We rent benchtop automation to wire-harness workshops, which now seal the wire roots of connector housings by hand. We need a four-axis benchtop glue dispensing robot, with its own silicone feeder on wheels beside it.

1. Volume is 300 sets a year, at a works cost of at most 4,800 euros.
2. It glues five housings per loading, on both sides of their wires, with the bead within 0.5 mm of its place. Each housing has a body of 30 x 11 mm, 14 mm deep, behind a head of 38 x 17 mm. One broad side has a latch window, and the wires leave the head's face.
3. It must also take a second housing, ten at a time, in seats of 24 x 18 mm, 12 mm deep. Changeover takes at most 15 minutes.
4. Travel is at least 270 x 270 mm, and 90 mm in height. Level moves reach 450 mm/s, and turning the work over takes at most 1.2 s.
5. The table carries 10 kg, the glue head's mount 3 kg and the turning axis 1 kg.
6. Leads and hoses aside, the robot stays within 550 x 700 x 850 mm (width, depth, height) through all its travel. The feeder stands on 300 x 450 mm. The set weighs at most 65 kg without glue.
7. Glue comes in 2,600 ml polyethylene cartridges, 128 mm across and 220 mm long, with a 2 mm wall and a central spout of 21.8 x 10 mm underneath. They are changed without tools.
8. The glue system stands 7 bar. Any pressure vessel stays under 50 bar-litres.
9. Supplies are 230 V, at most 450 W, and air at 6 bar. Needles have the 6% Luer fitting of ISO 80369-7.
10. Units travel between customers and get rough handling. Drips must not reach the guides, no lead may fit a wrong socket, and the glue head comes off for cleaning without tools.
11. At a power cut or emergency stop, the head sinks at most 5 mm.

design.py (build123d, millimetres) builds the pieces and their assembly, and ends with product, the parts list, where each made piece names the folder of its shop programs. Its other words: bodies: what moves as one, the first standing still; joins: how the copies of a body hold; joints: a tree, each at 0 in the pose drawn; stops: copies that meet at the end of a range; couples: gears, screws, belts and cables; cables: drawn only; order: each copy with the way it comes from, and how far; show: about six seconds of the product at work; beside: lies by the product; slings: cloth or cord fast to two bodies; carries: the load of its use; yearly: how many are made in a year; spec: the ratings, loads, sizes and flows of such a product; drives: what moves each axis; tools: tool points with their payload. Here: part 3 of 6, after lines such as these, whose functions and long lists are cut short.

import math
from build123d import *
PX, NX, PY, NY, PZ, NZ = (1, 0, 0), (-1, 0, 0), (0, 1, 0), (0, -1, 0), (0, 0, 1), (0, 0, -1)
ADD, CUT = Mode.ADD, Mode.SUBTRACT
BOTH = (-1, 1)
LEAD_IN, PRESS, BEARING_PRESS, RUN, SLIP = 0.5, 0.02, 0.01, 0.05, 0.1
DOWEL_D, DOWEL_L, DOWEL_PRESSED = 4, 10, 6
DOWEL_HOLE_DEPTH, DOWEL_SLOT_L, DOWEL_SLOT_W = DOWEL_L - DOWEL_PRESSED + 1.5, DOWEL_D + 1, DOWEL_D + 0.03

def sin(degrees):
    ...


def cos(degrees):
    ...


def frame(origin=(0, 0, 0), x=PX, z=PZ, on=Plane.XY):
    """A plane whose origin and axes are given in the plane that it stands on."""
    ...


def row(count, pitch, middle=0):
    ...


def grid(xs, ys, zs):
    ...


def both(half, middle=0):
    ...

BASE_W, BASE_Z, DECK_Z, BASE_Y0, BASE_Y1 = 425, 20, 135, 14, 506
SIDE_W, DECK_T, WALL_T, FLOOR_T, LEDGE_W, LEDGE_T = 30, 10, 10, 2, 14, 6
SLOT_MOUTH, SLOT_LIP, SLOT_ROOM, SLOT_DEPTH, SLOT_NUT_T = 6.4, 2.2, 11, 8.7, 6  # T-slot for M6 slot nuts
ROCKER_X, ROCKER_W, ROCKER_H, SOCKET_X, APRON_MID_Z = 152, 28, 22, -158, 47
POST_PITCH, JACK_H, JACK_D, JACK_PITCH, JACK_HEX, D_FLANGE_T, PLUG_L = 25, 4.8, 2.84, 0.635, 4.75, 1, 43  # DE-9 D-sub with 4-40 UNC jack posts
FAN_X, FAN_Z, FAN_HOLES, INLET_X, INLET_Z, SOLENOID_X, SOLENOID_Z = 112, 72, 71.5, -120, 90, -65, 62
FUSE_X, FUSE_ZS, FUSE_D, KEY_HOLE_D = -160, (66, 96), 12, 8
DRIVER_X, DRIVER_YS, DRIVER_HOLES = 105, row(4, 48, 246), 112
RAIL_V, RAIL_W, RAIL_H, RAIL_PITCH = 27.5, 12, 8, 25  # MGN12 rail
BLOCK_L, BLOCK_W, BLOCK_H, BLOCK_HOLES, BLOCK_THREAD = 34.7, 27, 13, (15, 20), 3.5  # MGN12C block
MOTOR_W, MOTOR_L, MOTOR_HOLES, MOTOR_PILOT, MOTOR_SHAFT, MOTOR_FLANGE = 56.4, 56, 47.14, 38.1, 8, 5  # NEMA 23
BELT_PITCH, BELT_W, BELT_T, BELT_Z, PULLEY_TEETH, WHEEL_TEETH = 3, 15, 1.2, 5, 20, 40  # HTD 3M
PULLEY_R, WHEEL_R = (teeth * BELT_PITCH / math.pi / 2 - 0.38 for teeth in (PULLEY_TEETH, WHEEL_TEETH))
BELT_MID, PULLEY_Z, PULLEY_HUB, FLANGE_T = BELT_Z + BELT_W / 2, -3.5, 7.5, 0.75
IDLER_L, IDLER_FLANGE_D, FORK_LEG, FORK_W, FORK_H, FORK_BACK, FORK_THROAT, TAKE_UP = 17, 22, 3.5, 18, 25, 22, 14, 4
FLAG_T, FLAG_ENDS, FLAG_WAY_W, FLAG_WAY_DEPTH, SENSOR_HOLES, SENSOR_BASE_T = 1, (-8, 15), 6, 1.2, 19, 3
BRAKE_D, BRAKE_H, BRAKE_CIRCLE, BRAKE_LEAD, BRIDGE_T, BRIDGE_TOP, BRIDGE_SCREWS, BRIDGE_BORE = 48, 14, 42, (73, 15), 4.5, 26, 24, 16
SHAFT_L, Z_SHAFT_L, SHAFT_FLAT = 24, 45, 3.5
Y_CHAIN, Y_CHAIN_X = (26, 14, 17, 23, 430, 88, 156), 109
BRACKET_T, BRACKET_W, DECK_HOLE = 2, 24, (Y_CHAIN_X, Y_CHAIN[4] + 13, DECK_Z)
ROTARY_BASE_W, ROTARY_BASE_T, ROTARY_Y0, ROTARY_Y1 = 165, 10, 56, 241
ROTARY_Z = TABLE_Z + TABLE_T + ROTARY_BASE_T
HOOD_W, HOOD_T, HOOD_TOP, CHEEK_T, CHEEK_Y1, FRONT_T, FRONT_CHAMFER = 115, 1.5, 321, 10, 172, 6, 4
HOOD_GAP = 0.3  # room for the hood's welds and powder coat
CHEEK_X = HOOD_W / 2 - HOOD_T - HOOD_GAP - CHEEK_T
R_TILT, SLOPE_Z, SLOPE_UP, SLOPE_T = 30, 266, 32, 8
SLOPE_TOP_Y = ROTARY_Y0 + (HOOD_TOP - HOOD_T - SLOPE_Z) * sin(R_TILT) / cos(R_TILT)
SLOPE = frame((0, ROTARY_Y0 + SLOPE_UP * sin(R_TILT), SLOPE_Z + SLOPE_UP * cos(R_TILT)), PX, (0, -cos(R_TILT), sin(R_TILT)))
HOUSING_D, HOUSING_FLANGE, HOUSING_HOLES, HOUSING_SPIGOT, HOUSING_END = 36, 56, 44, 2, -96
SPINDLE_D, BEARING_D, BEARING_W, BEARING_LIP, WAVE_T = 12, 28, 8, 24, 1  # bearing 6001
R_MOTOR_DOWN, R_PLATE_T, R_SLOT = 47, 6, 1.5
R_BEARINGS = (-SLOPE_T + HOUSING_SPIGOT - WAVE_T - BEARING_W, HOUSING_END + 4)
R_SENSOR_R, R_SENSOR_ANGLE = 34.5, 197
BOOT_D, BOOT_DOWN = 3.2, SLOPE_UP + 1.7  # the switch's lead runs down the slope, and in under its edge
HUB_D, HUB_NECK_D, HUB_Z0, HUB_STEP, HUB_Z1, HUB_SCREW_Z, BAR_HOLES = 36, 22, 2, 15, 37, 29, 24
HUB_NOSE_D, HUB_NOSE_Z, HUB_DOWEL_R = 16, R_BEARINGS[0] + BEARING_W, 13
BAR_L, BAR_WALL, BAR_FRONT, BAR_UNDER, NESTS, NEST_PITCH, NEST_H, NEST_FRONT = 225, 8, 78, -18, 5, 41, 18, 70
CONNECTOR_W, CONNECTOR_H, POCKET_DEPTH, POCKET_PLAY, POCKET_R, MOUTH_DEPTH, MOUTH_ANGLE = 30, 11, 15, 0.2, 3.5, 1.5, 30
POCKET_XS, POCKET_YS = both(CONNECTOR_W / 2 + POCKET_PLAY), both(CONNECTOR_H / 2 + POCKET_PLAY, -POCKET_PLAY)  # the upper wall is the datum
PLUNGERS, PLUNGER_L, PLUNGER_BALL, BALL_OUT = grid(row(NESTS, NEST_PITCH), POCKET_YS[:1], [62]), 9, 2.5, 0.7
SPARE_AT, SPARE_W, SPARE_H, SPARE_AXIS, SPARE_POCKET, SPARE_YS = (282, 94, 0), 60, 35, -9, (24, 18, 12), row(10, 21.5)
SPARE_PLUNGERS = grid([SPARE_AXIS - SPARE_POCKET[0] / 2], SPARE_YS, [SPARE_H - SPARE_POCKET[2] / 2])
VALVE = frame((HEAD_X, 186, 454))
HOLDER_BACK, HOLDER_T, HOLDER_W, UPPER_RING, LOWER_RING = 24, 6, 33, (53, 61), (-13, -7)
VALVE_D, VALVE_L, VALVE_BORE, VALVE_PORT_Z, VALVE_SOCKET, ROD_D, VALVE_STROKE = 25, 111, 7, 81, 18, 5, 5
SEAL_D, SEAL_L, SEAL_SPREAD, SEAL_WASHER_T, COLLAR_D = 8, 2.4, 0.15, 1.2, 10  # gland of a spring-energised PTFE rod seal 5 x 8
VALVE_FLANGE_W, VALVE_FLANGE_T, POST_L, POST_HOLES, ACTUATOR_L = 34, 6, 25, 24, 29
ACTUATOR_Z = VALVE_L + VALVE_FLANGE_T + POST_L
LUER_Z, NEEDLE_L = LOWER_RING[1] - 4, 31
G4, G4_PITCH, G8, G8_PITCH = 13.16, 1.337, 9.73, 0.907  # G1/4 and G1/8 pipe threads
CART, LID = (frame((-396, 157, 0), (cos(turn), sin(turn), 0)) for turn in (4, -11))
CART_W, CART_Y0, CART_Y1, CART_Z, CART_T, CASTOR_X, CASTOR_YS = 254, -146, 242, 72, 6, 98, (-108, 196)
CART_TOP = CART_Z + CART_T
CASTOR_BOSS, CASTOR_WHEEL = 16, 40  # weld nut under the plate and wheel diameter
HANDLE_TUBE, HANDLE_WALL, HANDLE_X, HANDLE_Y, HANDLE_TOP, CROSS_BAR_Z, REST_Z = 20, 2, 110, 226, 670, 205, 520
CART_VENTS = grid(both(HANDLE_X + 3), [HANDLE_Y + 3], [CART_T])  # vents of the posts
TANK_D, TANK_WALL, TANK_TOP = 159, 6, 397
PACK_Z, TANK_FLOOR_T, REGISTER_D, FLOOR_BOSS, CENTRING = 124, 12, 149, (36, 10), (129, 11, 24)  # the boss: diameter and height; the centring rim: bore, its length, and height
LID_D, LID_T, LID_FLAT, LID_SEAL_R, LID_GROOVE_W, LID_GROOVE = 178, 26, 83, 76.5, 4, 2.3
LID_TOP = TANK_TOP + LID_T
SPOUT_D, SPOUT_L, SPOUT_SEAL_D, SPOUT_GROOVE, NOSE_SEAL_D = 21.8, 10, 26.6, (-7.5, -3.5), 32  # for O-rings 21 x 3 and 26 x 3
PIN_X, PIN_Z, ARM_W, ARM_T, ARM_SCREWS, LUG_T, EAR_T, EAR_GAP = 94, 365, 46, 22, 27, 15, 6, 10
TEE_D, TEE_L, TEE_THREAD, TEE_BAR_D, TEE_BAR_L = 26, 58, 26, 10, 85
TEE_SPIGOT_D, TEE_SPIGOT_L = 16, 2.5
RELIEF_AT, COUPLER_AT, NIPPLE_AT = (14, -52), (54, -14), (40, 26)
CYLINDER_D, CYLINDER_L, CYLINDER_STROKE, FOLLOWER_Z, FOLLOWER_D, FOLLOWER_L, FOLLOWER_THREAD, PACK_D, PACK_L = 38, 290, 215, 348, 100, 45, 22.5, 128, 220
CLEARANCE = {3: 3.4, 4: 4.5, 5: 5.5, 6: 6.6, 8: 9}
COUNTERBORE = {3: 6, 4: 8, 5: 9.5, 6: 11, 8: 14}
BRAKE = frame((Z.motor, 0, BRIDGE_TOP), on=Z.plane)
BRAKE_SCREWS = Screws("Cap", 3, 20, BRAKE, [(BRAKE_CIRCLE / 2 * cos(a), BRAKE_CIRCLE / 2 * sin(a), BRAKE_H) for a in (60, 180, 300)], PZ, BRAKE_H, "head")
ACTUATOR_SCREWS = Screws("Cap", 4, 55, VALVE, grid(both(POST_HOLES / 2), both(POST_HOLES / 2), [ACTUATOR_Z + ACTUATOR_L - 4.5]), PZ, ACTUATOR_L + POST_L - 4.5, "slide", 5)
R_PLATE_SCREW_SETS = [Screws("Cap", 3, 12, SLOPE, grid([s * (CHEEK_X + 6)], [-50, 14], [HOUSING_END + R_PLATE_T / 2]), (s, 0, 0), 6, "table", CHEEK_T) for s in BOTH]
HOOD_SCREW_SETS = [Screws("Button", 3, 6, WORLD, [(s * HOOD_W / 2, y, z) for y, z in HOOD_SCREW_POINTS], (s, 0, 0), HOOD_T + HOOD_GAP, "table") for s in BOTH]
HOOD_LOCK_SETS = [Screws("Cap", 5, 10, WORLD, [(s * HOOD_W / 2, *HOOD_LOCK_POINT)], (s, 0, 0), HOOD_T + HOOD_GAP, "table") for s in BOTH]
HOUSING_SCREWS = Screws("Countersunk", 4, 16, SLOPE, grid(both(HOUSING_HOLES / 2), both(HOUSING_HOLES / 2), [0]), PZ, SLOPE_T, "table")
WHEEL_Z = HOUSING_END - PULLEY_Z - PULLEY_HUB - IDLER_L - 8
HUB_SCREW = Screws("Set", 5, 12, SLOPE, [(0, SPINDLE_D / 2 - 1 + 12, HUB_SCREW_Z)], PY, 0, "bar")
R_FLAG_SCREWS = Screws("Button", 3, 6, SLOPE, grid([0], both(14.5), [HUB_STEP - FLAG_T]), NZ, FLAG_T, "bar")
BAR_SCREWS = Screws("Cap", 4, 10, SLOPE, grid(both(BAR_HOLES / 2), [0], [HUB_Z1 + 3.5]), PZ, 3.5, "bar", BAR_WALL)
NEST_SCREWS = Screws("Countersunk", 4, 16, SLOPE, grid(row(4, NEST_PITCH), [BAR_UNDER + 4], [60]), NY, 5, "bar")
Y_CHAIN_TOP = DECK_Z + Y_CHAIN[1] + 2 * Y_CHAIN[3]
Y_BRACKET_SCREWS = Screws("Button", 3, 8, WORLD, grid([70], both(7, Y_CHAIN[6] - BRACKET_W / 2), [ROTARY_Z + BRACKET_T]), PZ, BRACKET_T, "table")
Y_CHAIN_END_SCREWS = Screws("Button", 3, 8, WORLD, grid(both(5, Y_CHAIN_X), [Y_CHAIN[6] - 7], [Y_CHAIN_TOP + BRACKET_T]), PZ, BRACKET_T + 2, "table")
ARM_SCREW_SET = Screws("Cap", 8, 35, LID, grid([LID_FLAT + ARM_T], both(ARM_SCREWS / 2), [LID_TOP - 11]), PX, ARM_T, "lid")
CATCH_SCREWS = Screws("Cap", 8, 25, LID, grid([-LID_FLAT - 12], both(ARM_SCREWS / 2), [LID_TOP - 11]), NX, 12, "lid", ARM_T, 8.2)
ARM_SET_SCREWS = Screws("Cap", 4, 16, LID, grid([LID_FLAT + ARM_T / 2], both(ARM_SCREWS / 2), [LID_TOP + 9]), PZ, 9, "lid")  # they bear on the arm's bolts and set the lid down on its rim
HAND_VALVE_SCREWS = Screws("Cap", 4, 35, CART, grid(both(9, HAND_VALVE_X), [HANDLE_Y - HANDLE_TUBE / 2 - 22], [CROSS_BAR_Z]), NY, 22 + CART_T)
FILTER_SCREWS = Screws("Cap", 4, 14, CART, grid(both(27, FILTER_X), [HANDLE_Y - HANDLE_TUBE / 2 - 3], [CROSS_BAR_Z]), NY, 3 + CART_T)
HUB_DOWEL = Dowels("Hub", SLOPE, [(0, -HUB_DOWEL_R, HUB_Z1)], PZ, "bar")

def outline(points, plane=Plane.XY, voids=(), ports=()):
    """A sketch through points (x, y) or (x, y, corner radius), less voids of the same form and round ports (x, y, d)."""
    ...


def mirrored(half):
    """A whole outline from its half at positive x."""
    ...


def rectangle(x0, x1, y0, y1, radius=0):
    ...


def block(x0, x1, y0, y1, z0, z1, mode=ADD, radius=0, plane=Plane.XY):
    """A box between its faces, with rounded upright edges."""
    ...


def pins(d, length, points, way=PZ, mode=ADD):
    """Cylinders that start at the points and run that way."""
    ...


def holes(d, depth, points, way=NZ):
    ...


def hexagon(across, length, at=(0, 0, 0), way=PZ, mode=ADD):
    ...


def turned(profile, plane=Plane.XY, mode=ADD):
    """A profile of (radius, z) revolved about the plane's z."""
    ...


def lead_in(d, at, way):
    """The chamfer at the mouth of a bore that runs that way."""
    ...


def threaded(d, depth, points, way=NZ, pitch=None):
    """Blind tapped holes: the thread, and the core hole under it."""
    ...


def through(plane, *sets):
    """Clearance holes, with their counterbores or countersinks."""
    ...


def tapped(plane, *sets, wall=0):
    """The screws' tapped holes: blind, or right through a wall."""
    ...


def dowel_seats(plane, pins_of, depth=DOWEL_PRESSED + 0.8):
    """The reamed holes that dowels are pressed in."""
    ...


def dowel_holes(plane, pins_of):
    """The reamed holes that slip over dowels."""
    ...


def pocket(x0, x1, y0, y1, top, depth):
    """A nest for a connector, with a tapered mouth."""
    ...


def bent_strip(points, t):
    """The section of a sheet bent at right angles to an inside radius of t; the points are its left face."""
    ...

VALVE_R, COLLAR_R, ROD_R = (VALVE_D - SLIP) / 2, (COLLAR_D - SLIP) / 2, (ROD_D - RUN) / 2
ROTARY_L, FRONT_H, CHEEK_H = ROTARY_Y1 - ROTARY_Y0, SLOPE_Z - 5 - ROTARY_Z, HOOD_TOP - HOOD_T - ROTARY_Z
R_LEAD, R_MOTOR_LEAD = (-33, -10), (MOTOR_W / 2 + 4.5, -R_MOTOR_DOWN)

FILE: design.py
def make_spindle_housing():
    """Both bearings slide in from the front (H7), and the slope plate presses a wave washer on them"""
    r, seat, top, flange = (HOUSING_D - RUN) / 2, BEARING_D / 2, HOUSING_SPIGOT - SLOPE_T - 0.3, -2 * SLOPE_T
    with BuildPart() as part:
        block(*both(HOUSING_FLANGE / 2), *both(HOUSING_FLANGE / 2), flange, -SLOPE_T, radius=6)
        turned([(0, HOUSING_END), (r - LEAD_IN, HOUSING_END), (r, HOUSING_END + LEAD_IN), (r, top - LEAD_IN), (r - LEAD_IN, top), (0, top)])
        turned([(0, HOUSING_END), (BEARING_LIP / 2, HOUSING_END), (BEARING_LIP / 2, R_BEARINGS[1]), (seat, R_BEARINGS[1]), (seat, top - LEAD_IN), (seat + LEAD_IN, top), (0, top)], mode=CUT)
        tapped(SLOPE, HOUSING_SCREWS, wall=SLOPE_T)
    return part.part


def make_r_motor_plate():
    """The motor is shifted in its slots to tension the belt"""
    z0, z1, low = HOUSING_END, HOUSING_END + R_PLATE_T, -R_MOTOR_DOWN - 31
    with BuildPart() as part:
        extrude(outline(mirrored([(30, low, 2), (CHEEK_X, low + 20), (CHEEK_X, 24)]), Plane.XY.offset(z0)), R_PLATE_T, dir=PZ)
        holes(HOUSING_D, R_PLATE_T, [(0, 0, z1)])
        lead_in(HOUSING_D, (0, 0, z1), NZ)
        block(*both(19.2), *both(19.2 + R_SLOT, -R_MOTOR_DOWN), z0, z1, CUT, 19)
        for x, y, _ in grid(both(MOTOR_HOLES / 2), both(MOTOR_HOLES / 2, -R_MOTOR_DOWN), [0]):
            block(*both(CLEARANCE[4] / 2, x), *both(CLEARANCE[4] / 2 + R_SLOT, y), z0, z1, CUT, 2.2)
        holes(8, R_PLATE_T, [(*R_MOTOR_LEAD, z1), (*R_LEAD, z1)])
        tapped(SLOPE, *R_PLATE_SCREW_SETS)
    return part.part


SPINDLE_TOP, SPINDLE_BODY_D, SPINDLE_FLATS = HUB_Z1 + 5, 15, [(WHEEL_Z, WHEEL_Z + 9), both(4.5, HUB_SCREW_Z)]


def make_spindle():
    r, nose, rear, front = (SPINDLE_D + BEARING_PRESS) / 2, (SPINDLE_D - RUN) / 2, R_BEARINGS[1] + BEARING_W, R_BEARINGS[0]
    with BuildPart() as part:
        turned([(0, WHEEL_Z), (nose - LEAD_IN, WHEEL_Z), (nose, WHEEL_Z + LEAD_IN), (nose, rear - BEARING_W - 3), (r, rear - BEARING_W - 1), (r, rear), (SPINDLE_BODY_D / 2, rear), (SPINDLE_BODY_D / 2, front), (r, front),
                (r, HUB_NOSE_Z - 0.7), (nose, HUB_NOSE_Z + 0.3), (nose, SPINDLE_TOP - LEAD_IN), (nose - LEAD_IN, SPINDLE_TOP), (0, SPINDLE_TOP)])
        for z0, z1 in SPINDLE_FLATS:
            block(-r, r, SPINDLE_D / 2 - 1, r, z0, z1, CUT)
    return part.part


def make_hub():
    """Its nose stops on the front bearing's inner ring; the spindle's end centres a bar, and a dowel clocks it."""
    r, neck, nose, bore = HUB_D / 2, HUB_NECK_D / 2, HUB_NOSE_D / 2, SPINDLE_D / 2
    with BuildPart() as part:
        turned([(bore, HUB_NOSE_Z + LEAD_IN), (bore + LEAD_IN, HUB_NOSE_Z), (nose, HUB_NOSE_Z), (nose, HUB_Z0), (neck - LEAD_IN, HUB_Z0), (neck, HUB_Z0 + LEAD_IN), (neck, HUB_STEP),
                (r, HUB_STEP), (r, HUB_Z1 - LEAD_IN), (r - LEAD_IN, HUB_Z1), (bore, HUB_Z1)])
        tapped(SLOPE, BAR_SCREWS, R_FLAG_SCREWS)
        dowel_seats(SLOPE, HUB_DOWEL)
        holes(HUB_SCREW.d, r, [(0, r, HUB_SCREW_Z)], NY)
    return part.part


def make_r_flag():
    """A ring on the hub, with a finger that dips into the home switch."""
    finger = frame(x=(cos(R_SENSOR_ANGLE), sin(R_SENSOR_ANGLE), 0), z=(sin(R_SENSOR_ANGLE), -cos(R_SENSOR_ANGLE), 0))
    with BuildPart() as part:
        pins(HUB_D + 2, FLAG_T, [(0, 0, HUB_STEP - FLAG_T)])
        extrude(outline(bent_strip([(15, HUB_STEP), (R_SENSOR_R + FLAG_T / 2, HUB_STEP), (R_SENSOR_R + FLAG_T / 2, 6.5)], FLAG_T), finger), 3, both=True)
        holes(HUB_NECK_D + 0.4, FLAG_T, [(0, 0, HUB_STEP)])
        through(SLOPE, R_FLAG_SCREWS)
    return part.part


def make_nest_bar():
    shelf, wall = -NEST_H / 2, HUB_Z1 + BAR_WALL
    with BuildPart() as part:
        extrude(outline([(BAR_UNDER, HUB_Z1), (NEST_H / 2, HUB_Z1), (NEST_H / 2, wall), (shelf, wall), (shelf, BAR_FRONT), (BAR_UNDER + 4, BAR_FRONT), (BAR_UNDER + 4, 52), (BAR_UNDER, 52)], Plane.YZ), BAR_L / 2, both=True)
        for s in BOTH:
            block(*both(10, s * BAR_L / 2), 0, NEST_H, HUB_Z1, wall, CUT, 5.3)
        holes(SPINDLE_D, BAR_WALL, [(0, 0, wall)])
        lead_in(SPINDLE_D, (0, 0, HUB_Z1), PZ)
        through(SLOPE, BAR_SCREWS, NEST_SCREWS)
        dowel_holes(SLOPE, HUB_DOWEL)
        holes(4, NEST_H, PLUNGERS, NY)
    return part.part


def make_nest_strip():
    """Its pockets lean upward at every angle, and a ball plunger drops into each housing's latch window and presses it against the pocket's upper wall."""
    with BuildPart() as part:
        block(*both(NESTS * NEST_PITCH / 2), *both(NEST_H / 2), HUB_Z1 + BAR_WALL, NEST_FRONT)
        for x in row(NESTS, NEST_PITCH):
            pocket(*(x + wall for wall in POCKET_XS), *POCKET_YS, NEST_FRONT, POCKET_DEPTH)
        tapped(SLOPE, NEST_SCREWS)
        holes(CLEARANCE[4], NEST_H, PLUNGERS, NY)
    return part.part


NOTCH_W, NOTCH_H, NOTCH_R = 12, 16, 4
R_NOTCH_Y, HOOD_FRONT, HOOD_H = Y_CHAIN[6] + 26, SLOPE_TOP_Y - ROTARY_Y0 + 1, HOOD_TOP - ROTARY_Z
HOOD_SIDE = {s: frame((s * (HOOD_W - HOOD_T) / 2, ROTARY_Y0, ROTARY_Z), PY, PX) for s in BOTH}


def make_hood():
    """Top and back; the sides are welded on round a gauge block and ground flush, as no punch enters so deep a box"""
    with BuildPart() as part:
        extrude(outline(bent_strip([(HOOD_FRONT, HOOD_H), (ROTARY_L, HOOD_H), (ROTARY_L, HOOD_GAP)], HOOD_T), Plane.YZ), HOOD_W / 2 - HOOD_T, both=True)
    return part.part


def make_hood_side():
    notch = [(R_NOTCH_Y - ROTARY_Y0 + y, *rest) for y, *rest in mirrored([(-NOTCH_W / 2, HOOD_GAP), (-NOTCH_W / 2, NOTCH_H, NOTCH_R)])]
    with BuildPart() as part:
        extrude(outline([(0, HOOD_GAP), *notch, (ROTARY_L, HOOD_GAP), (ROTARY_L, HOOD_H, 2 * HOOD_T), (HOOD_FRONT, HOOD_H), (0, SLOPE_Z - ROTARY_Z)]), HOOD_T / 2, both=True)
        through(HOOD_SIDE[1], HOOD_SCREW_SETS[1], HOOD_LOCK_SETS[1])
    return part.part


Y_BRACKET = frame((Y_CHAIN_X, Y_CHAIN[6] - BRACKET_W / 2, ROTARY_Z))


def make_y_chain_bracket():
    top = Y_CHAIN_TOP + BRACKET_T - ROTARY_Z
    with BuildPart() as part:
        extrude(outline(bent_strip([(-45, BRACKET_T), (-27, BRACKET_T), (-27, top), (Y_CHAIN[0] / 2, top)], BRACKET_T), Plane.XZ), BRACKET_W / 2, both=True)
        through(Y_BRACKET, Y_BRACKET_SCREWS, Y_CHAIN_END_SCREWS)
    return part.part


def make_spare_bar():
    """The tooling for a smaller connector, ten at a time; it takes the nest bar's place, dowel and screws on the hub."""
    long, wide, deep = SPARE_POCKET
    screws = grid([SPARE_AXIS], both(BAR_HOLES / 2), [SPARE_H - deep])
    with BuildPart() as part:
        block(-SPARE_W / 2, 8, *both(BAR_L / 2), 0, SPARE_H)
        block(8, 16, -BAR_L / 2 - 2, BAR_L / 2, 0, SPARE_H)
        block(16, SPARE_W / 2, -BAR_L / 2 - 5, BAR_L / 2, 0, SPARE_H - 4)
        for y in SPARE_YS:
            pocket(*both(long / 2, SPARE_AXIS), *both(wide / 2, y), SPARE_H, deep)
        holes(4, PLUNGER_L, SPARE_PLUNGERS, NX)
        holes(SPINDLE_D, SPINDLE_TOP - HUB_Z1 + 1.5, [(SPARE_AXIS, 0, 0)], PZ)
        lead_in(SPINDLE_D, (SPARE_AXIS, 0, 0), PZ)
        holes(DOWEL_D, DOWEL_HOLE_DEPTH, [(SPARE_AXIS + HUB_DOWEL_R, 0, 0)], PZ)
        holes(CLEARANCE[4], SPARE_H - deep, screws)
        holes(COUNTERBORE[4], SPARE_H - deep - BAR_SCREWS.grip, screws)
    return part.part


# ================================================================ feeder
def make_cart_plate():
    with BuildPart() as part:
        block(*both(CART_W / 2), CART_Y0, CART_Y1, 0, CART_T, radius=2)
        holes(30, CART_T, [(0, 0, CART_T)])
        holes(6, CART_T, CART_VENTS)
    return part.part


def square_tube():
    half = HANDLE_TUBE / 2
    return outline(rectangle(-half, half, -half, half, 2), voids=[rectangle(*both(half - HANDLE_WALL), *both(half - HANDLE_WALL), 0.5)])


def mitre(z, slope):
    """Cuts off what lies beyond a 45 degree plane through z; slope says to which side it rises, the sign of z which end goes."""
    end = math.copysign(HANDLE_TUBE, z)
    extrude(outline([(-HANDLE_TUBE, z - slope * HANDLE_TUBE), (HANDLE_TUBE, z + slope * HANDLE_TUBE), (HANDLE_TUBE, z + 2 * end), (-HANDLE_TUBE, z + 2 * end)], Plane.XZ), HANDLE_TUBE, both=True, mode=CUT)


POST_H = HANDLE_TOP - HANDLE_TUBE / 2 - CART_TOP


def make_handle_post():
    with BuildPart() as part:
        extrude(square_tube(), POST_H + HANDLE_TUBE, dir=PZ)
        mitre(POST_H, 1)
    return part.part


def make_handle_bar():
    with BuildPart() as part:
        extrude(square_tube(), HANDLE_X + HANDLE_TUBE, both=True)
        for s in BOTH:
            mitre(s * HANDLE_X, s)
    return part.part


CROSS_BAR = frame((0, HANDLE_Y - HANDLE_TUBE / 2 + CART_T, CROSS_BAR_Z), PX, NY, on=CART)


def make_cross_bar():
    with BuildPart() as part:
        block(*both(HANDLE_X - HANDLE_TUBE / 2), *both(HANDLE_TUBE / 2), 0, CART_T)
        through(CROSS_BAR, HAND_VALVE_SCREWS, FILTER_SCREWS)
    return part.part


def make_valve_rest():
    """The ring in which the valve is parked."""
    with BuildPart() as part:
        extrude(outline([(8, 0), (8, -10), (20, -20, 8), (20, -58, 16), (-20, -58, 16), (-20, -20, 8), (-8, -10), (-8, 0)]), CART_T, dir=PZ)
        holes(VALVE_D + 2, CART_T, [(0, -38, CART_T)])
    return part.part


def make_tank_tube():
    """It stands on the cart; the floor goes up into it against a shoulder, and the tube's foot makes the corner for the floor's fillet weld."""
    r, bore, register, shoulder, top = TANK_D / 2, TANK_D / 2 - TANK_WALL, REGISTER_D / 2, PACK_Z - CART_TOP, TANK_TOP - CART_TOP
    with BuildPart() as part:
        turned([(register + LEAD_IN, 0), (r, 0), (r, top), (bore, top), (bore, shoulder), (register, shoulder), (register, LEAD_IN)])
    return part.part


SOCKET_D, SOCKET_DEPTH, FLOOR_BOTTOM = SPOUT_D + 2 * SLIP, SPOUT_L + 1, -TANK_FLOOR_T - FLOOR_BOSS[1]


def make_tank_floor():
    """Its rim centres the pack before the spout meets its socket; an O-ring in a closed groove seals the spout over the G1/4 outlet, so the tank's air can't pass the pack"""
    r, rim, socket, seal, boss = REGISTER_D / 2 - SLIP, TANK_D / 2 - TANK_WALL - 0.4, SOCKET_D / 2, SPOUT_SEAL_D / 2, FLOOR_BOSS[0] / 2
    (bore, straight, top), (low, high) = CENTRING, SPOUT_GROOVE
    with BuildPart() as part:
        turned([(G4 / 2, FLOOR_BOTTOM), (boss, FLOOR_BOTTOM), (boss, -TANK_FLOOR_T), (r, -TANK_FLOOR_T), (r, 0), (rim, 0), (rim, top), (rim - 1, top), (bore / 2, straight), (bore / 2, 0),
                (socket + 1.5, 0), (socket, high + 1), (socket, high), (seal, high), (seal, low), (socket, low), (socket, -SOCKET_DEPTH), (G4 / 2, -SOCKET_DEPTH)])
    return part.part

def make_hinge_lug():
    """The open lid's arm lies on its tail."""
    root = TANK_D / 2 - PIN_X
    with BuildPart() as part:
        extrude(outline([(root, -24), (10.5, -24), (34, -18, 2), (34, -ARM_T / 2), (10.5, -ARM_T / 2, 3.2), (10.5, 13, 2), (root, 13)]), LUG_T / 2, both=True)
        holes(8.2, LUG_T, [(0, 0, LUG_T / 2)])
    return part.part


def make_tank_ear():
    root = math.sqrt((TANK_D / 2) ** 2 - (EAR_GAP / 2) ** 2) - PIN_X
    with BuildPart() as part:
        extrude(outline([(root, -13), (12, -13, 12), (12, 13, 12), (root, 13)]), EAR_T / 2, both=True)
        holes(8.5, EAR_T, [(0, 0, EAR_T / 2)])
    return part.part


LID_PLATE = frame((0, 0, TANK_TOP), on=LID)
LID_PORTS = [(*p, LID_T) for p in (RELIEF_AT, COUPLER_AT, NIPPLE_AT)]


def make_lid():
    r = LID_D / 2
    with BuildPart() as part:
        turned([(12, 0), (r - 1, 0), (r, 1), (r, LID_T - 1), (r - 1, LID_T), (NOSE_SEAL_D / 2, LID_T), (NOSE_SEAL_D / 2, LID_T - LID_GROOVE), (12, LID_T - LID_GROOVE)])  # M24x2 for the cylinder's nose
        turned(rectangle(*both(LID_GROOVE_W / 2, LID_SEAL_R), 0, LID_GROOVE), mode=CUT)  # its inner wall stretches the O-ring 146 x 3 by 2%, which keeps it in the open lid
        for s in BOTH:
            block(*both(5, s * (LID_FLAT + 5)), -r, r, 0, LID_T, CUT)
        holes(G4, LID_T, LID_PORTS)
        tapped(LID_PLATE, ARM_SCREW_SET, CATCH_SCREWS)
    return part.part


HINGE = frame((PIN_X, 0, PIN_Z), on=LID)


def make_hinge_arm():
    top, half = LID_TOP - PIN_Z, ARM_T / 2
    with BuildPart() as part:
        extrude(outline([(-half, -10, 9), (half, -10, 9), (half, top), (-half, top)], Plane.XZ), ARM_W / 2, both=True)
        extrude(outline(mirrored([(LUG_T / 2 + 0.3, -11), (LUG_T / 2 + 0.3, 22, 4.2)]), Plane.YZ), ARM_T, both=True, mode=CUT)
        through(HINGE, ARM_SCREW_SET)
        holes(8.1, ARM_W, [(0, -ARM_W / 2, 0)], PY)
        tapped(HINGE, ARM_SET_SCREWS, wall=11)
    return part.part


CATCH = frame((-LID_FLAT, 0, TANK_TOP), on=LID)


def make_lid_catch():
    """The swing bolt lies in its slot; the T-handle bears on its top, and stands in a recess, so the bolt can't swing out under pressure."""
    with BuildPart() as part:
        extrude(outline([(0, -ARM_W / 2), (0, ARM_W / 2), (-ARM_T - 2, ARM_W / 2, 2), (-ARM_T - 2, 4.5), (-6, 4.5, 4.3), (-6, -4.5, 4.3), (-ARM_T - 2, -4.5), (-ARM_T - 2, -ARM_W / 2, 2)]), LID_T, dir=PZ)
        holes(TEE_SPIGOT_D + 0.8, TEE_SPIGOT_L + LEAD_IN, [(LID_FLAT - PIN_X, 0, LID_T)])
        through(CATCH, CATCH_SCREWS)
    return part.part


def make_tee_stem():
    r, spigot = TEE_D / 2, TEE_SPIGOT_D / 2
    with BuildPart() as part:
        turned([(0, -TEE_SPIGOT_L), (spigot - LEAD_IN, -TEE_SPIGOT_L), (spigot, LEAD_IN - TEE_SPIGOT_L), (spigot, 0), (r - 1, 0), (r, 1), (r, TEE_L - 1), (r - 1, TEE_L), (0, TEE_L)])
        threaded(8, TEE_SPIGOT_L + TEE_THREAD, [(0, 0, -TEE_SPIGOT_L)], PZ)
    return part.part


def make_tee_bar():
    r, end = TEE_BAR_D / 2, TEE_BAR_L / 2
    with BuildPart() as part:
        turned([(0, -end), (r - 1, -end), (r, 1 - end), (r, end - 1), (r - 1, end), (0, end)])
    return part.part


def make_follower():
    """Pushes the pack's piston; drawn back, it stands 3.5 outside the tank's bore when the lid is open"""
    r = FOLLOWER_D / 2
    with BuildPart() as part:
        turned([(0, 0), (r - 2, 0), (r, 3), (r, 14), (r - 1, 15), (16, 15), (16, FOLLOWER_L - 1), (15, FOLLOWER_L), (0, FOLLOWER_L)])
        threaded(10, FOLLOWER_THREAD, [(0, 0, FOLLOWER_L)], pitch=1.25)
    return part.part


# ================================================================ standard parts
CAP_HEADS, KEYS, NUTS = {3: 5.5, 4: 7, 5: 8.5, 6: 10, 8: 13}, {3: 2.5, 4: 3, 5: 4, 6: 5, 8: 6}, {3: 5.5, 4: 7, 8: 13}


def make_screw(kind, d, length):
    r, tip = d / 2, [(0, -length), (d / 2 - min(0.12 * d, 0.6), -length), (d / 2, min(0.12 * d, 0.6) - length)]
    head, top, key = {"Cap": ([(r, 0), (CAP_HEADS[d] / 2, 0), (CAP_HEADS[d] / 2, 0.9 * d), (CAP_HEADS[d] / 2 - 0.1 * d, d)], d, KEYS[d]),
                      "Button": ([(r, 0), (0.95 * d, 0), (0.95 * d, 0.08 * d), (0.75 * d, 0.36 * d), (0.42 * d, 0.55 * d)], 0.55 * d, 0.63 * d),
                      "Countersunk": ([(r, -0.62 * d), (1.12 * d, 0)], 0, 0.63 * d), "Set": ([(r, 0)], 0, r)}[kind]
    with BuildPart() as part:
        turned([*tip, *head, (0, top)])
        hexagon(key, 0.45 * d, (0, 0, top), NZ, CUT)
    return part.part


def make_nut(d, height, across=None):
    with BuildPart() as part:
        hexagon(across or NUTS[d], height)
        holes(d, height, [(0, 0, height)])
    return part.part


def make_lock_nut():
    with BuildPart() as part:
        hexagon(NUTS[8], 6.8)
        turned([(0, 6.8), (6.1, 6.8), (5.2, 9.2), (0, 9.2)])
        holes(8, 9.2, [(0, 0, 9.2)])
    return part.part


def make_ring(bore, outside, height):
    with BuildPart() as part:
        turned(rectangle(bore / 2, outside / 2, 0, height))
    return part.part


def make_dowel(d, length):
    with BuildPart() as part:
        turned([(0, 0), (0.4 * d, 0), (d / 2, 0.1 * d), (d / 2, length - 0.1 * d), (0.4 * d, length), (0, length)])
    return part.part


def make_o_ring(bore, cord):
    with BuildPart() as part:
        Torus((bore + cord) / 2, cord / 2)
    return part.part


def make_rod_seal():
    """A U of PTFE whose lips, toward +z, are spread by a spring; they are drawn free, into rod and gland, and the spring is left off"""
    inside, outside, lip, heel = ROD_R - SEAL_SPREAD, SEAL_D / 2 + SEAL_SPREAD, 0.5, 0.8
    with BuildPart() as part:
        turned([(ROD_R + RUN, 0), (SEAL_D / 2 - RUN, 0), (SEAL_D / 2 - RUN, heel), (outside, 1.6), (outside, 2), (outside - 0.3, SEAL_L), (outside - lip, SEAL_L), (outside - lip, heel),
                (inside + lip, heel), (inside + lip, SEAL_L), (inside + 0.3, SEAL_L), (inside, 2), (inside, 1.6), (ROD_R + RUN, heel)])
    return part.part


def make_bush(hole, wall):
    """A snap bush that lines a cable hole"""
    r = hole / 2
    with BuildPart() as part:
        turned([(r - 1, 1.5), (r + 1.5, 1.5), (r + 1.5, 0), (r, 0), (r, -wall), (r + 0.4, -wall), (r - 0.3, -wall - 1.5), (r - 1, -wall - 1.5)])
    return part.part


def make_grommet(hole, wall):
    r = hole / 2
    with BuildPart() as part:
        turned([(r - 1.3, 0), (r + PRESS, 0), (r + PRESS, -wall), (r + 1.5, -wall), (r + 1.5, -wall - 1), (r - 1.3, -wall - 1)])
    return part.part


def make_notch_grommet():
    arch = lambda more: mirrored([(NOTCH_W / 2 + more, HOOD_GAP), (NOTCH_W / 2 + more, NOTCH_H + more, NOTCH_R + more)])
    with BuildPart() as part:
        extrude(outline(arch(0)), HOOD_T / 2, both=True)
        for s in BOTH:
            extrude(outline(arch(1.5), Plane.XY.offset(s * (HOOD_T + 1) / 2)), 0.5, both=True)
        extrude(outline(arch(-1)), HOOD_T + 1, both=True, mode=CUT)
    return part.part


def make_slot_nut():
    with BuildPart() as part:
        block(-8, 8, -5.2, 5.2, -SLOT_NUT_T, 0, radius=1)
        holes(6, SLOT_NUT_T, [(0, 0, 0)])
    return part.part


def make_plunger():
    with BuildPart() as part:
        pins(4, PLUNGER_L, [(0, 0, 0)], NZ)
        holes(PLUNGER_BALL, PLUNGER_BALL, [(0, 0, 0)])
        hexagon(2, 2, (0, 0, -PLUNGER_L), PZ, CUT)
    return part.part


def make_plunger_ball():
    """It stands 0.7 out of its stroke of 0.8, and so 0.3 behind the edge of the connector's latch window"""
    with BuildPart() as part:
        with Locations((0, 0, BALL_OUT - PLUNGER_BALL / 2)):
            Sphere(PLUNGER_BALL / 2)
    return part.part


def make_foot():
    height = BASE_Z - FLOOR_T
    with BuildPart() as part:
        turned([(0, -height), (13, -height), (15, 2 - height), (15, 0), (4, 0), (4, 11), (0, 11)])
    return part.part


# ================================================================ bought drive parts
def make_motor():
    half, notch = MOTOR_W / 2, MOTOR_HOLES / 2 - 4.6
    side = [(notch, -half, 1), (notch, -notch, 4), (half, -notch, 1), (half, notch, 1), (notch, notch, 4), (notch, half, 1)]
    with BuildPart() as part:
        block(-half, half, -half, half, -MOTOR_FLANGE, 0, radius=4)
        extrude(outline(mirrored(side)), MOTOR_L, dir=NZ)
        pins(MOTOR_PILOT, 1.6, [(0, 0, 0)])
        block(-8, 8, half, half + 6, 6 - MOTOR_L, 16 - MOTOR_L)  # keyed 4-pin socket
        holes(5.1, MOTOR_FLANGE, grid(both(MOTOR_HOLES / 2), both(MOTOR_HOLES / 2), [0]))
        holes(MOTOR_SHAFT + 0.04, MOTOR_L - 1, [(0, 0, 1.6)])
        holes(34.4, 34.2, [(0, 0, -10.9)])
    return part.part


def make_rotor(shaft):
    with BuildPart() as part:
        pins(MOTOR_SHAFT, MOTOR_L - 3 + shaft, [(0, 0, 3 - MOTOR_L)])
        pins(34, 34, [(0, 0, -45)])
        block(SHAFT_FLAT, MOTOR_SHAFT, -4, 4, 3, shaft, CUT)
    return part.part


def make_brake():
    """Coil, springs, armature and end plate of the brake, as one ring"""
    r = BRAKE_D / 2
    with BuildPart() as part:
        turned([(7.5, 0), (r, 0), (r, 8.5), (r - 0.5, 8.5), (r - 0.5, 12.5), (r, 12.5), (r, BRAKE_H), (7.5, BRAKE_H), (7.5, 12.55), (17.3, 12.55), (17.3, 10.45), (7.5, 10.45)])
        through(BRAKE, BRAKE_SCREWS)
    return part.part


def make_brake_disc():
    """The friction disc on its hub, whose bore has the shaft's flat."""
    with BuildPart() as part:
        turned([(0, 3), (7, 3), (7, 10.5), (17, 10.5), (17, 12.5), (0, 12.5)])
        holes(MOTOR_SHAFT + PRESS, BRAKE_H, [(0, 0, BRAKE_H)])
        block(SHAFT_FLAT + PRESS / 2, 5, -3, 3, 3, 12.5)
    return part.part


def pulley(teeth, radius, bore, hub_d, hub_l, screw_way):
    with BuildPart() as part:
        pins(2 * radius, IDLER_L, [(0, 0, hub_l)])
        holes(2, IDLER_L, [((radius - 0.25) * cos(360 * k / teeth), (radius - 0.25) * sin(360 * k / teeth), hub_l) for k in range(teeth)], PZ)
        pins(2 * radius + 3.6, FLANGE_T, grid([0], [0], [hub_l, hub_l + IDLER_L - FLANGE_T]))
        pins(hub_d, hub_l, [(0, 0, 0)])
        holes(bore, hub_l + IDLER_L, [(0, 0, 0)], PZ)
        holes(4, hub_d / 2, [(0, 0, hub_l / 2)], screw_way)
    return part.part


def make_pulley():
    return pulley(PULLEY_TEETH, PULLEY_R, MOTOR_SHAFT, 18, PULLEY_HUB, PX)


def make_wheel():
    return pulley(WHEEL_TEETH, WHEEL_R, SPINDLE_D, 28, 8, PY)


def make_belt(r0, r1, span):
    """The belt's back with its cords, round two pulleys on x; teeth left off, and a track's open belt, whose ends meet in the clamp, drawn closed"""
    lean = math.degrees(math.asin((r0 - r1) / span))
    with BuildPart() as part:
        with BuildSketch() as band:
            for more, mode in ((BELT_T, ADD), (0, CUT)):
                a, b = r0 + more, r1 + more
                p, q = (a * sin(lean), a * cos(lean)), (span + b * sin(lean), b * cos(lean))
                with BuildLine():
                    Line(p, q)
                    ThreePointArc(q, (span + b, 0), (q[0], -q[1]))
                    Line((q[0], -q[1]), (p[0], -p[1]))
                    ThreePointArc((p[0], -p[1]), (-a, 0), p)
                make_face(mode=mode)
        extrude(band.sketch, BELT_W, dir=PZ)
    return part.part


def make_rail(track):
    half = RAIL_W / 2
    with BuildPart() as part:
        extrude(outline(mirrored([(half, 0), (half, 4), (half - 1, 5), (half - 1, 5.6), (half, 6.6), (half, RAIL_H)]), Plane.YZ), track.rail_length / 2, both=True)
        holes(3.5, RAIL_H, grid(track.rail_holes, [0], [RAIL_H]))
        holes(6, 4.5, grid(track.rail_holes, [0], [RAIL_H]))
    return part.part


def make_block():
    half = RAIL_W / 2 + 0.04
    with BuildPart() as part:
        extrude(outline(mirrored([(half, RAIL_H + 0.04), (half, 6.6), (half - 1, 5.6), (half - 1, 5), (half, 4), (half, 3), (BLOCK_W / 2, 3), (BLOCK_W / 2, BLOCK_H)]), Plane.YZ), BLOCK_L / 2, both=True)
        for s in BOTH:
            block(*both(3.25, s * (BLOCK_L / 2 - 3.25)), *both(BLOCK_W / 2), BLOCK_H - 0.4, BLOCK_H, CUT)
        holes(3, BLOCK_THREAD, grid(both(BLOCK_HOLES[0] / 2), both(BLOCK_HOLES[1] / 2), [BLOCK_H]))
    return part.part


def make_home_switch(boot=0):
    """A slotted optical switch; with a boot, its lead leaves so far from the middle, through a moulded elbow."""
    with BuildPart() as part:
        block(-13, 13, -6.7, 6.7, 0, SENSOR_BASE_T, radius=3)
        if boot:
            block(12.5, boot, *both(BOOT_D / 2 - SLIP), 0, SENSOR_BASE_T)
            pins(BOOT_D, SENSOR_BASE_T + 1, [(boot, 0, SENSOR_BASE_T)], NZ)
        for y in both(4.6):
            block(-3.2, 3.2, *both(2.1, y), SENSOR_BASE_T, 13)
        holes(3.2, SENSOR_BASE_T, grid(both(SENSOR_HOLES / 2), [0], [0]), PZ)
    return part.part


def make_chain(width, height, pitch, radius, fixed, bend, moving, screws):
    """A cable chain along x with its bend toward +x: side links, cross bars and pivots."""
    moving += pitch
    low, curved, high = round((bend - fixed) / pitch), round(math.pi * radius / pitch), round((bend - moving) / pitch)
    half, inner, top = height / 2, width / 2 - 3, height + 2 * radius
    joints = [((fixed + (bend - fixed) * k / low, half), -90) for k in range(low)]
    joints += [((bend + radius * cos(a), half + radius + radius * sin(a)), a) for a in (180 * k / curved - 90 for k in range(curved))]
    joints += [((bend + (moving - bend) * k / high, top - half), 90) for k in range(high + 1)]
    spot = lambda joint, out, on=0: (joint[0][0] + out * cos(joint[1]) - on * sin(joint[1]), joint[0][1] + out * sin(joint[1]) + on * cos(joint[1]))
    band = lambda out: outline([spot(j, out) for j in joints] + [spot(j, -out) for j in reversed(joints)], Plane.XZ)
    with BuildPart() as part:
        extrude(band(half), width / 2, both=True)
        extrude(band(half - 2), inner, both=True, mode=CUT)
        gaps = [outline([spot(j, half + 1, -1), spot(j, half + 1, 1), spot(j, -half - 1, pitch / 6), spot(j, -half - 1, -pitch / 6)], Plane.XZ).face() for j in joints[1:-1]]
        extrude(gaps, inner, both=True, mode=CUT)
        for s in BOTH:
            holes(height / 3, 0.8, [(x, s * width / 2, z) for (x, z), _ in joints[1:-1]], (0, -s, 0))
            seams = [outline([spot(j, half + 1, -4), spot(j, half + 1, -3.2), spot(j, -half - 1, -3.2), spot(j, -half - 1, -4)], Plane.XZ.offset(s * width / 2)).face() for j in joints[1:-1]]
            extrude(seams, 0.5, both=True, mode=CUT)
        block(fixed, fixed + pitch, -inner, inner, half, height, CUT)
        holes(CLEARANCE[3], 2, grid([fixed + 7], both(screws), [2]))
    return part.part


def make_chain_end(width, height, pitch, radius, fixed, bend, moving, screws):
    """The chain's last link, which is bolted to the moving bracket."""
    top = height + 2 * radius
    with BuildPart() as part:
        block(moving, moving + pitch, *both(width / 2), top - height, top)
        block(moving, moving + pitch, *both(width / 2 - 3), top - height, top - 2, CUT)
        holes(CLEARANCE[3], 2, grid([moving + 7], both(screws), [top]))
    return part.part


# ================================================================ bought electrics
def make_supply():
    with BuildPart() as part:
        block(-57.5, 57.5, -107.5, 107.5, 0, 30)
        for x in row(9, 9.5):
            block(*both(4, x), -107.5, -95, 14, 30, CUT)
        holes(56, 1, [(15, 50, 30)])
        holes(4, 4.5, grid(both(25), both(75), [0]), PZ)
    return part.part


def make_driver():
    with BuildPart() as part:
        block(-59, 59, -17, 17, 0, 3)
        block(-49, 49, -17, 17, 3, 66)
        for y in row(3, 4.5, 10.5):
            block(-49, 49, *both(1.2, y), 6, 66, CUT)
        for x in both(24):
            block(*both(17, x), -14, -4, 66, 76)  # plug-in terminals: signals at -x, supply and motor at +x
        holes(4.5, 3, grid(both(DRIVER_HOLES / 2), [0], [3]))
    return part.part


def make_relay():
    with BuildPart() as part:
        block(-26, 26, -14, 14, 0, 3, radius=4)
        block(-16, 16, -14, 14, 3, 30)
        for x in row(4, 8):
            block(*both(0.4, x), -3.2, 3.2, 30, 38)
        holes(CLEARANCE[3], 3, grid(both(22), [0], [3]))
    return part.part


def make_terminal_strip():
    with BuildPart() as part:
        block(-11, 11, -45, 45, 0, 3)
        block(-11, 11, -35, 35, 3, 17)
        for y in row(6, 11):
            block(-11, 11, *both(4.5, y), 11, 17, CUT)
        holes(CLEARANCE[3], 3, grid([0], both(40), [3]))
    return part.part


def make_fuse_holder():
    """A panel holder for a fuse 5 x 20, with its screw cap"""
    r = FUSE_D / 2
    with BuildPart() as part:
        turned([(0, -28), (5, -28), (5, -15), (r, -15), (r, 0), (7.5, 0), (7.5, 2), (6, 2), (6, 9, 1), (0, 9)])
        for x in both(3):
            block(*both(0.4, x), -2.4, 2.4, -35, -28)
        block(-0.6, 0.6, -4, 4, 7.5, 9, CUT)
    return part.part


def make_earth_lug():
    with BuildPart() as part:
        block(-4.5, 4.5, -4.5, 14, 0, 1, radius=3)
        block(-2.5, 2.5, 6, 14, 1, 5)
        holes(4.3, 1, [(0, 0, 1)])
    return part.part


def make_fan():
    with BuildPart() as part:
        block(-40, 40, -40, 40, 0, 25, radius=4)
        holes(76, 25, [(0, 0, 25)])
        pins(32, 23, [(0, 0, 1)])
        for k in range(7):
            block(10, 39, -1, 1, 2, 22, plane=frame(x=(cos(360 * k / 7), sin(360 * k / 7), 0)))
        holes(4.5, 25, grid(both(FAN_HOLES / 2), both(FAN_HOLES / 2), [25]))
    return part.part


def make_inlet():
    """IEC 60320 C14 with fuse drawer and filter"""
    with BuildPart() as part:
        block(-25, 25, -18, 18, 0, 3, radius=5)
        block(-14, 14, -16, 16, -42, 0, radius=3.5)
        extrude(outline(mirrored([(12, -4), (12, 7), (7, 12)]), Plane.XY.offset(3)), 16, dir=NZ, mode=CUT)
        for x, y in ((-7, 2), (7, 2), (0, 6)):
            block(*both(1, x), *both(2, y), -13, 0)
        block(-11, 11, -14, -7, 2, 3, CUT)
        holes(CLEARANCE[3], 3, grid(both(20), [0], [3]))
    return part.part


def make_solenoid():
    with BuildPart() as part:
        block(-14, 14, -28, 24, 0, 18, radius=2)
        block(-9, 9, 24, 52, 0, 22, radius=2)
        pins(10, 10, [(0, -18, 18), (0, 10, 18)])
        pins(10, 10, [(-14, -18, 9)], NX)
        holes(3.3, 18, grid(both(9), [0], [18]))
    return part.part


def make_button():
    with BuildPart() as part:
        turned([(0, -30), (7, -30), (7, -22), (9.5, -22), (9.5, 0), (11, 0), (11, 0.8), (9.8, 2), (7.6, 2), (7.6, 1), (7, 1), (7, 2), (0, 2)])
    return part.part


def make_stop_body():
    with BuildPart() as part:
        turned([(0, -38), (9, -38), (9, -20), (11, -20), (11, 0), (20, 0), (20, 1.2), (13, 1.2), (13, 6), (11, 9), (5, 9), (5, 2), (0, 2)])
    return part.part


def make_stop_head():
    with BuildPart() as part:
        turned([(0, 2), (5, 2), (5, 12), (14, 12), (15, 13), (15, 22, 3), (9, 25, 15), (0, 25)])
    return part.part


def make_rocker_frame():
    w, h = ROCKER_W / 2, ROCKER_H / 2
    with BuildPart() as part:
        block(-w - 1.5, w + 1.5, -h - 1.5, h + 1.5, 0, 2, radius=1)
        block(2 - w, w - 2, 0.05 - h, h - 0.05, -20, 0)
        for s in BOTH:
            arm = [(w - 2, -20), (w - 0.05, -20), (w - 0.05, -8), (w + 0.5, -FLOOR_T - 0.05), (w - 0.05, -FLOOR_T - 0.05), (w - 0.05, -0.5), (w - 1, -0.5), (w - 1, -18), (w - 2, -18)]
            extrude(outline([(s * x, z) for x, z in arm], Plane.XZ), 5, both=True)
        block(-10, 10, -8, 8, -3, 2, CUT)
    return part.part


def make_rocker():
    with BuildPart() as part:
        extrude(outline([(-10, -3), (10, -3), (10, 6.5), (0, 3.5), (-10, 2.5)], Plane.XZ), 8, both=True)
    return part.part


def d_shell(plane, height, mode=ADD):
    """The shell of a DE-9 D-sub; the plug's grips it."""
    half = 4.1 - PRESS * (mode == CUT)
    extrude(outline(mirrored([(7.7, -half, 2), (9, half, 2)]), plane), height, dir=plane.z_dir, mode=mode)


def make_pendant_socket():
    with BuildPart() as part:
        block(-15.5, 15.5, -6.2, 6.2, 0, D_FLANGE_T, radius=1)
        block(-9.5, 9.5, -5.5, 5.5, -10, 0, radius=2.2)
        d_shell(Plane.XY.offset(D_FLANGE_T), JACK_H + 1)
        holes(3.1, D_FLANGE_T, grid(both(POST_PITCH / 2), [0], [D_FLANGE_T]))
    return part.part


def make_jack_post():
    with BuildPart() as part:
        hexagon(JACK_HEX, JACK_H)
        pins(JACK_D, 6.4, [(0, 0, 0)], NZ)
        holes(JACK_D, JACK_H - 0.8, [(0, 0, JACK_H)])
    return part.part


def make_pendant_plug():
    """Its face stands on the jack posts."""
    with BuildPart() as part:
        extrude(outline(mirrored([(16, 0, 1), (16, 14, 2), (9, 17, 2), (8, 30, 2)]), Plane.XZ), 7.5, both=True)
        turned([(0, 28), (5.5, 28), (4, PLUG_L), (0, PLUG_L)])
        extrude(outline(mirrored([(8.2, -4.6, 2.4), (9.6, 4.6, 2.4)])), JACK_H - 0.5, dir=NZ)
        d_shell(Plane.XY.offset(-JACK_H), JACK_H + 1.2, CUT)
        holes(3, 18, grid(both(POST_PITCH / 2), [0], [0]), PZ)
        holes(6, 6, grid(both(POST_PITCH / 2), [0], [13]), PZ)
    return part.part


def make_plug_screw():
    with BuildPart() as part:
        turned([(0, -3), (JACK_D / 2, -3), (JACK_D / 2, 13), (2.75, 13), (2.75, 35, 0.8), (0, 35)])
    return part.part


PENDANT_OUTLINE = mirrored([(36, 0, 10), (37, 72, 30), (51, 96, 20), (51, 190, 16)])
PENDANT_H, PENDANT_SEAM, PENDANT_SCREEN = 28, 8, (-30, 30, 126, 174)
PENDANT_SOCKET = frame((0, 0, 17), PX, NY)
PENDANT_POSTS = [PENDANT_SOCKET.from_local_coords((x, 0, 0)) for x in both(POST_PITCH / 2)]
KEYS_PALE = [(x, y) for x in row(3, 13, -6.5) for y in row(7, 11.5, 63)] + [(x, 113) for x in row(3, 20)]
KEYS_BLUE = [(19.5, y) for y in row(7, 11.5, 63)]


def keypad(keys, mode=ADD):
    """Keys on the rubber mat that joins them under the case's top."""
    x0, x1, y0, y1 = (f(p[k] for p in keys) for k in (0, 1) for f in (min, max))
    level = PENDANT_H - (3 if len(keys) > 10 else 5)
    block(x0 - 2, x1 + 2, y0, y1, level - 1, level, mode)
    extrude([outline(rectangle(*both(5.3, x), *both(4.5, y)), Plane.XY.offset(level)).face() for x, y in keys], PENDANT_H + 1 - level, dir=PZ, mode=mode)


def make_pendant_keys():
    with BuildPart() as part:
        keypad(KEYS_PALE)
        keypad(KEYS_BLUE, CUT)
    return part.part


def make_pendant_side_keys():
    with BuildPart() as part:
        keypad(KEYS_BLUE)
    return part.part


def make_pendant_case():
    with BuildPart() as part:
        extrude(outline(PENDANT_OUTLINE, Plane.XY.offset(PENDANT_SEAM)), PENDANT_H - PENDANT_SEAM, dir=PZ)
        fillet(part.faces().sort_by(Axis.Z)[-1].edges(), 5)
        d_shell(PENDANT_SOCKET, JACK_H + 1)
        holes(JACK_D, 8, PENDANT_POSTS, PY)
        block(*PENDANT_SCREEN, PENDANT_H - 2, PENDANT_H, CUT)
        keypad(KEYS_PALE, CUT)
        keypad(KEYS_BLUE, CUT)
    return part.part


def make_pendant_back():
    with BuildPart() as part:
        extrude(outline(PENDANT_OUTLINE), PENDANT_SEAM, dir=PZ)
        fillet(part.faces().sort_by(Axis.Z)[0].edges(), 4)
    return part.part


def make_pendant_screen():
    with BuildPart() as part:
        block(*PENDANT_SCREEN, PENDANT_H - 2, PENDANT_H - 0.8)
    return part.part


# ================================================================ bought air and glue parts
ACTUATOR_PORTS = [(0, -VALVE_FLANGE_W / 2, ACTUATOR_Z + z) for z in (8, 23)]
AIR_LEAN, SMALL_ELBOW, LARGE_ELBOW = (-sin(35), 0, cos(35)), 8, 13


def make_actuator():
    half = VALVE_FLANGE_W / 2
    with BuildPart() as part:
        block(-half, half, -half, half, 0, ACTUATOR_L, radius=5)
        holes(3.5, ACTUATOR_L, grid(both(half - 0.8), both(4), [0]), PZ)  # sensor grooves
        holes(8.04, 10, [(0, 0, 0)], PZ)
        holes(20, 8 + VALVE_STROKE, [(0, 0, 10)], PZ)
        through(frame((0, 0, ACTUATOR_Z), on=VALVE), ACTUATOR_SCREWS)
    return part.part


def make_actuator_rod():
    with BuildPart() as part:
        turned([(2, -8), (4, -8), (4, 10 + VALVE_STROKE), (9.98, 10 + VALVE_STROKE), (9.98, 18 + VALVE_STROKE), (0, 18 + VALVE_STROKE), (0, 0), (2, 0)])
    return part.part


def make_air_elbow(size):
    """A push-in elbow: z out of the port, the tube toward x."""
    with BuildPart() as part:
        hexagon(size, 0.5 * size)
        pins(0.95 * size, 1.1 * size, [(0, 0, 0.5 * size)])
        turned([(0, 0), (0.45 * size, 0), (0.45 * size, 0.7 * size), (0.54 * size, 0.8 * size), (0.54 * size, 1.5 * size), (0.35 * size, 1.5 * size), (0.35 * size, 1.65 * size), (0.52 * size, 1.65 * size), (0.52 * size, 1.8 * size), (0, 1.8 * size)], frame((0, 0, 1.1 * size), PY, PX))
    return part.part


def make_glue_elbow(thread, length, reach, tail_d=9, tail_l=20):
    """A brass elbow: z out of the port, the barb or the union's thread toward x."""
    with BuildPart() as part:
        pins(thread, length, [(0, 0, 0.3)], NZ)
        pins(thread + 2.5, reach - 6, [(0, 0, 0.3)])
        block(-7, 15, -7, 7, reach - 7, reach + 7, radius=2)
        pins(tail_d, tail_l, [(15, 0, reach)], PX)
        holes(6, length + reach + 2.7, [(0, 0, 0.3 - length)], PZ)
        holes(6, 35, [(0, 0, reach)], PX)
    return part.part


def make_hose_union():
    """Its knurled nut, drawn as one with the barb, is turned by hand on the elbow's thread; hose and clip stay on the barb."""
    with BuildPart() as part:
        turned([(G4 / 2, 0.5), (10, 0.5), (10, UNION_L), (4.5, UNION_L), (4.5, UNION_L + 20), (3, UNION_L + 20), (3, 9), (G4 / 2, 9)])
    return part.part


def make_hose_clip():
    with BuildPart() as part:
        turned(rectangle(4.5, 8.5, 0, 13))
        pins(9, 9, [(7, 0, 7)], PX)
        hexagon(6, 7, (16, 0, 7), PX)
    return part.part


def make_thumb_screw():
    with BuildPart() as part:
        turned([(0, 0), (1.5, 0), (1.5, 9), (2.5, 9), (2.5, 12), (4.5, 12, 0.8), (4.5, 17, 0.8), (0, 17)])
    return part.part


def make_luer_adapter():
    """M5 with a sealing washer to a 6% Luer cone with its locking collar (ISO 80369-7)."""
    top = LOWER_RING[1] - LUER_Z
    with BuildPart() as part:
        turned([(1.25, -7.5), (2, -7.5), (2 + 0.03 * 7.5, 0), (4, 0), (4, -4.5), (COLLAR_R, -4.5, 0.4), (COLLAR_R, top), (2.5, top), (2.5, top + 6), (1.25, top + 6)])
    return part.part


def make_needle_hub():
    with BuildPart() as part:
        turned([(2 + 0.03 * 6.5, -1), (3.9, -1), (3.9, -2.5), (3, -2.5), (2.6, -12), (1.5, -16), (0.65, -16), (0.65, -9), (2 - 0.03 * 1.5, -9)])
    return part.part


def make_cannula():
    with BuildPart() as part:
        turned(rectangle(0.42, 0.65, -NEEDLE_L, -11))
    return part.part


CASTOR_AXLE = (0, 14, CASTOR_WHEEL / 2 + CASTOR_BOSS - CART_Z)
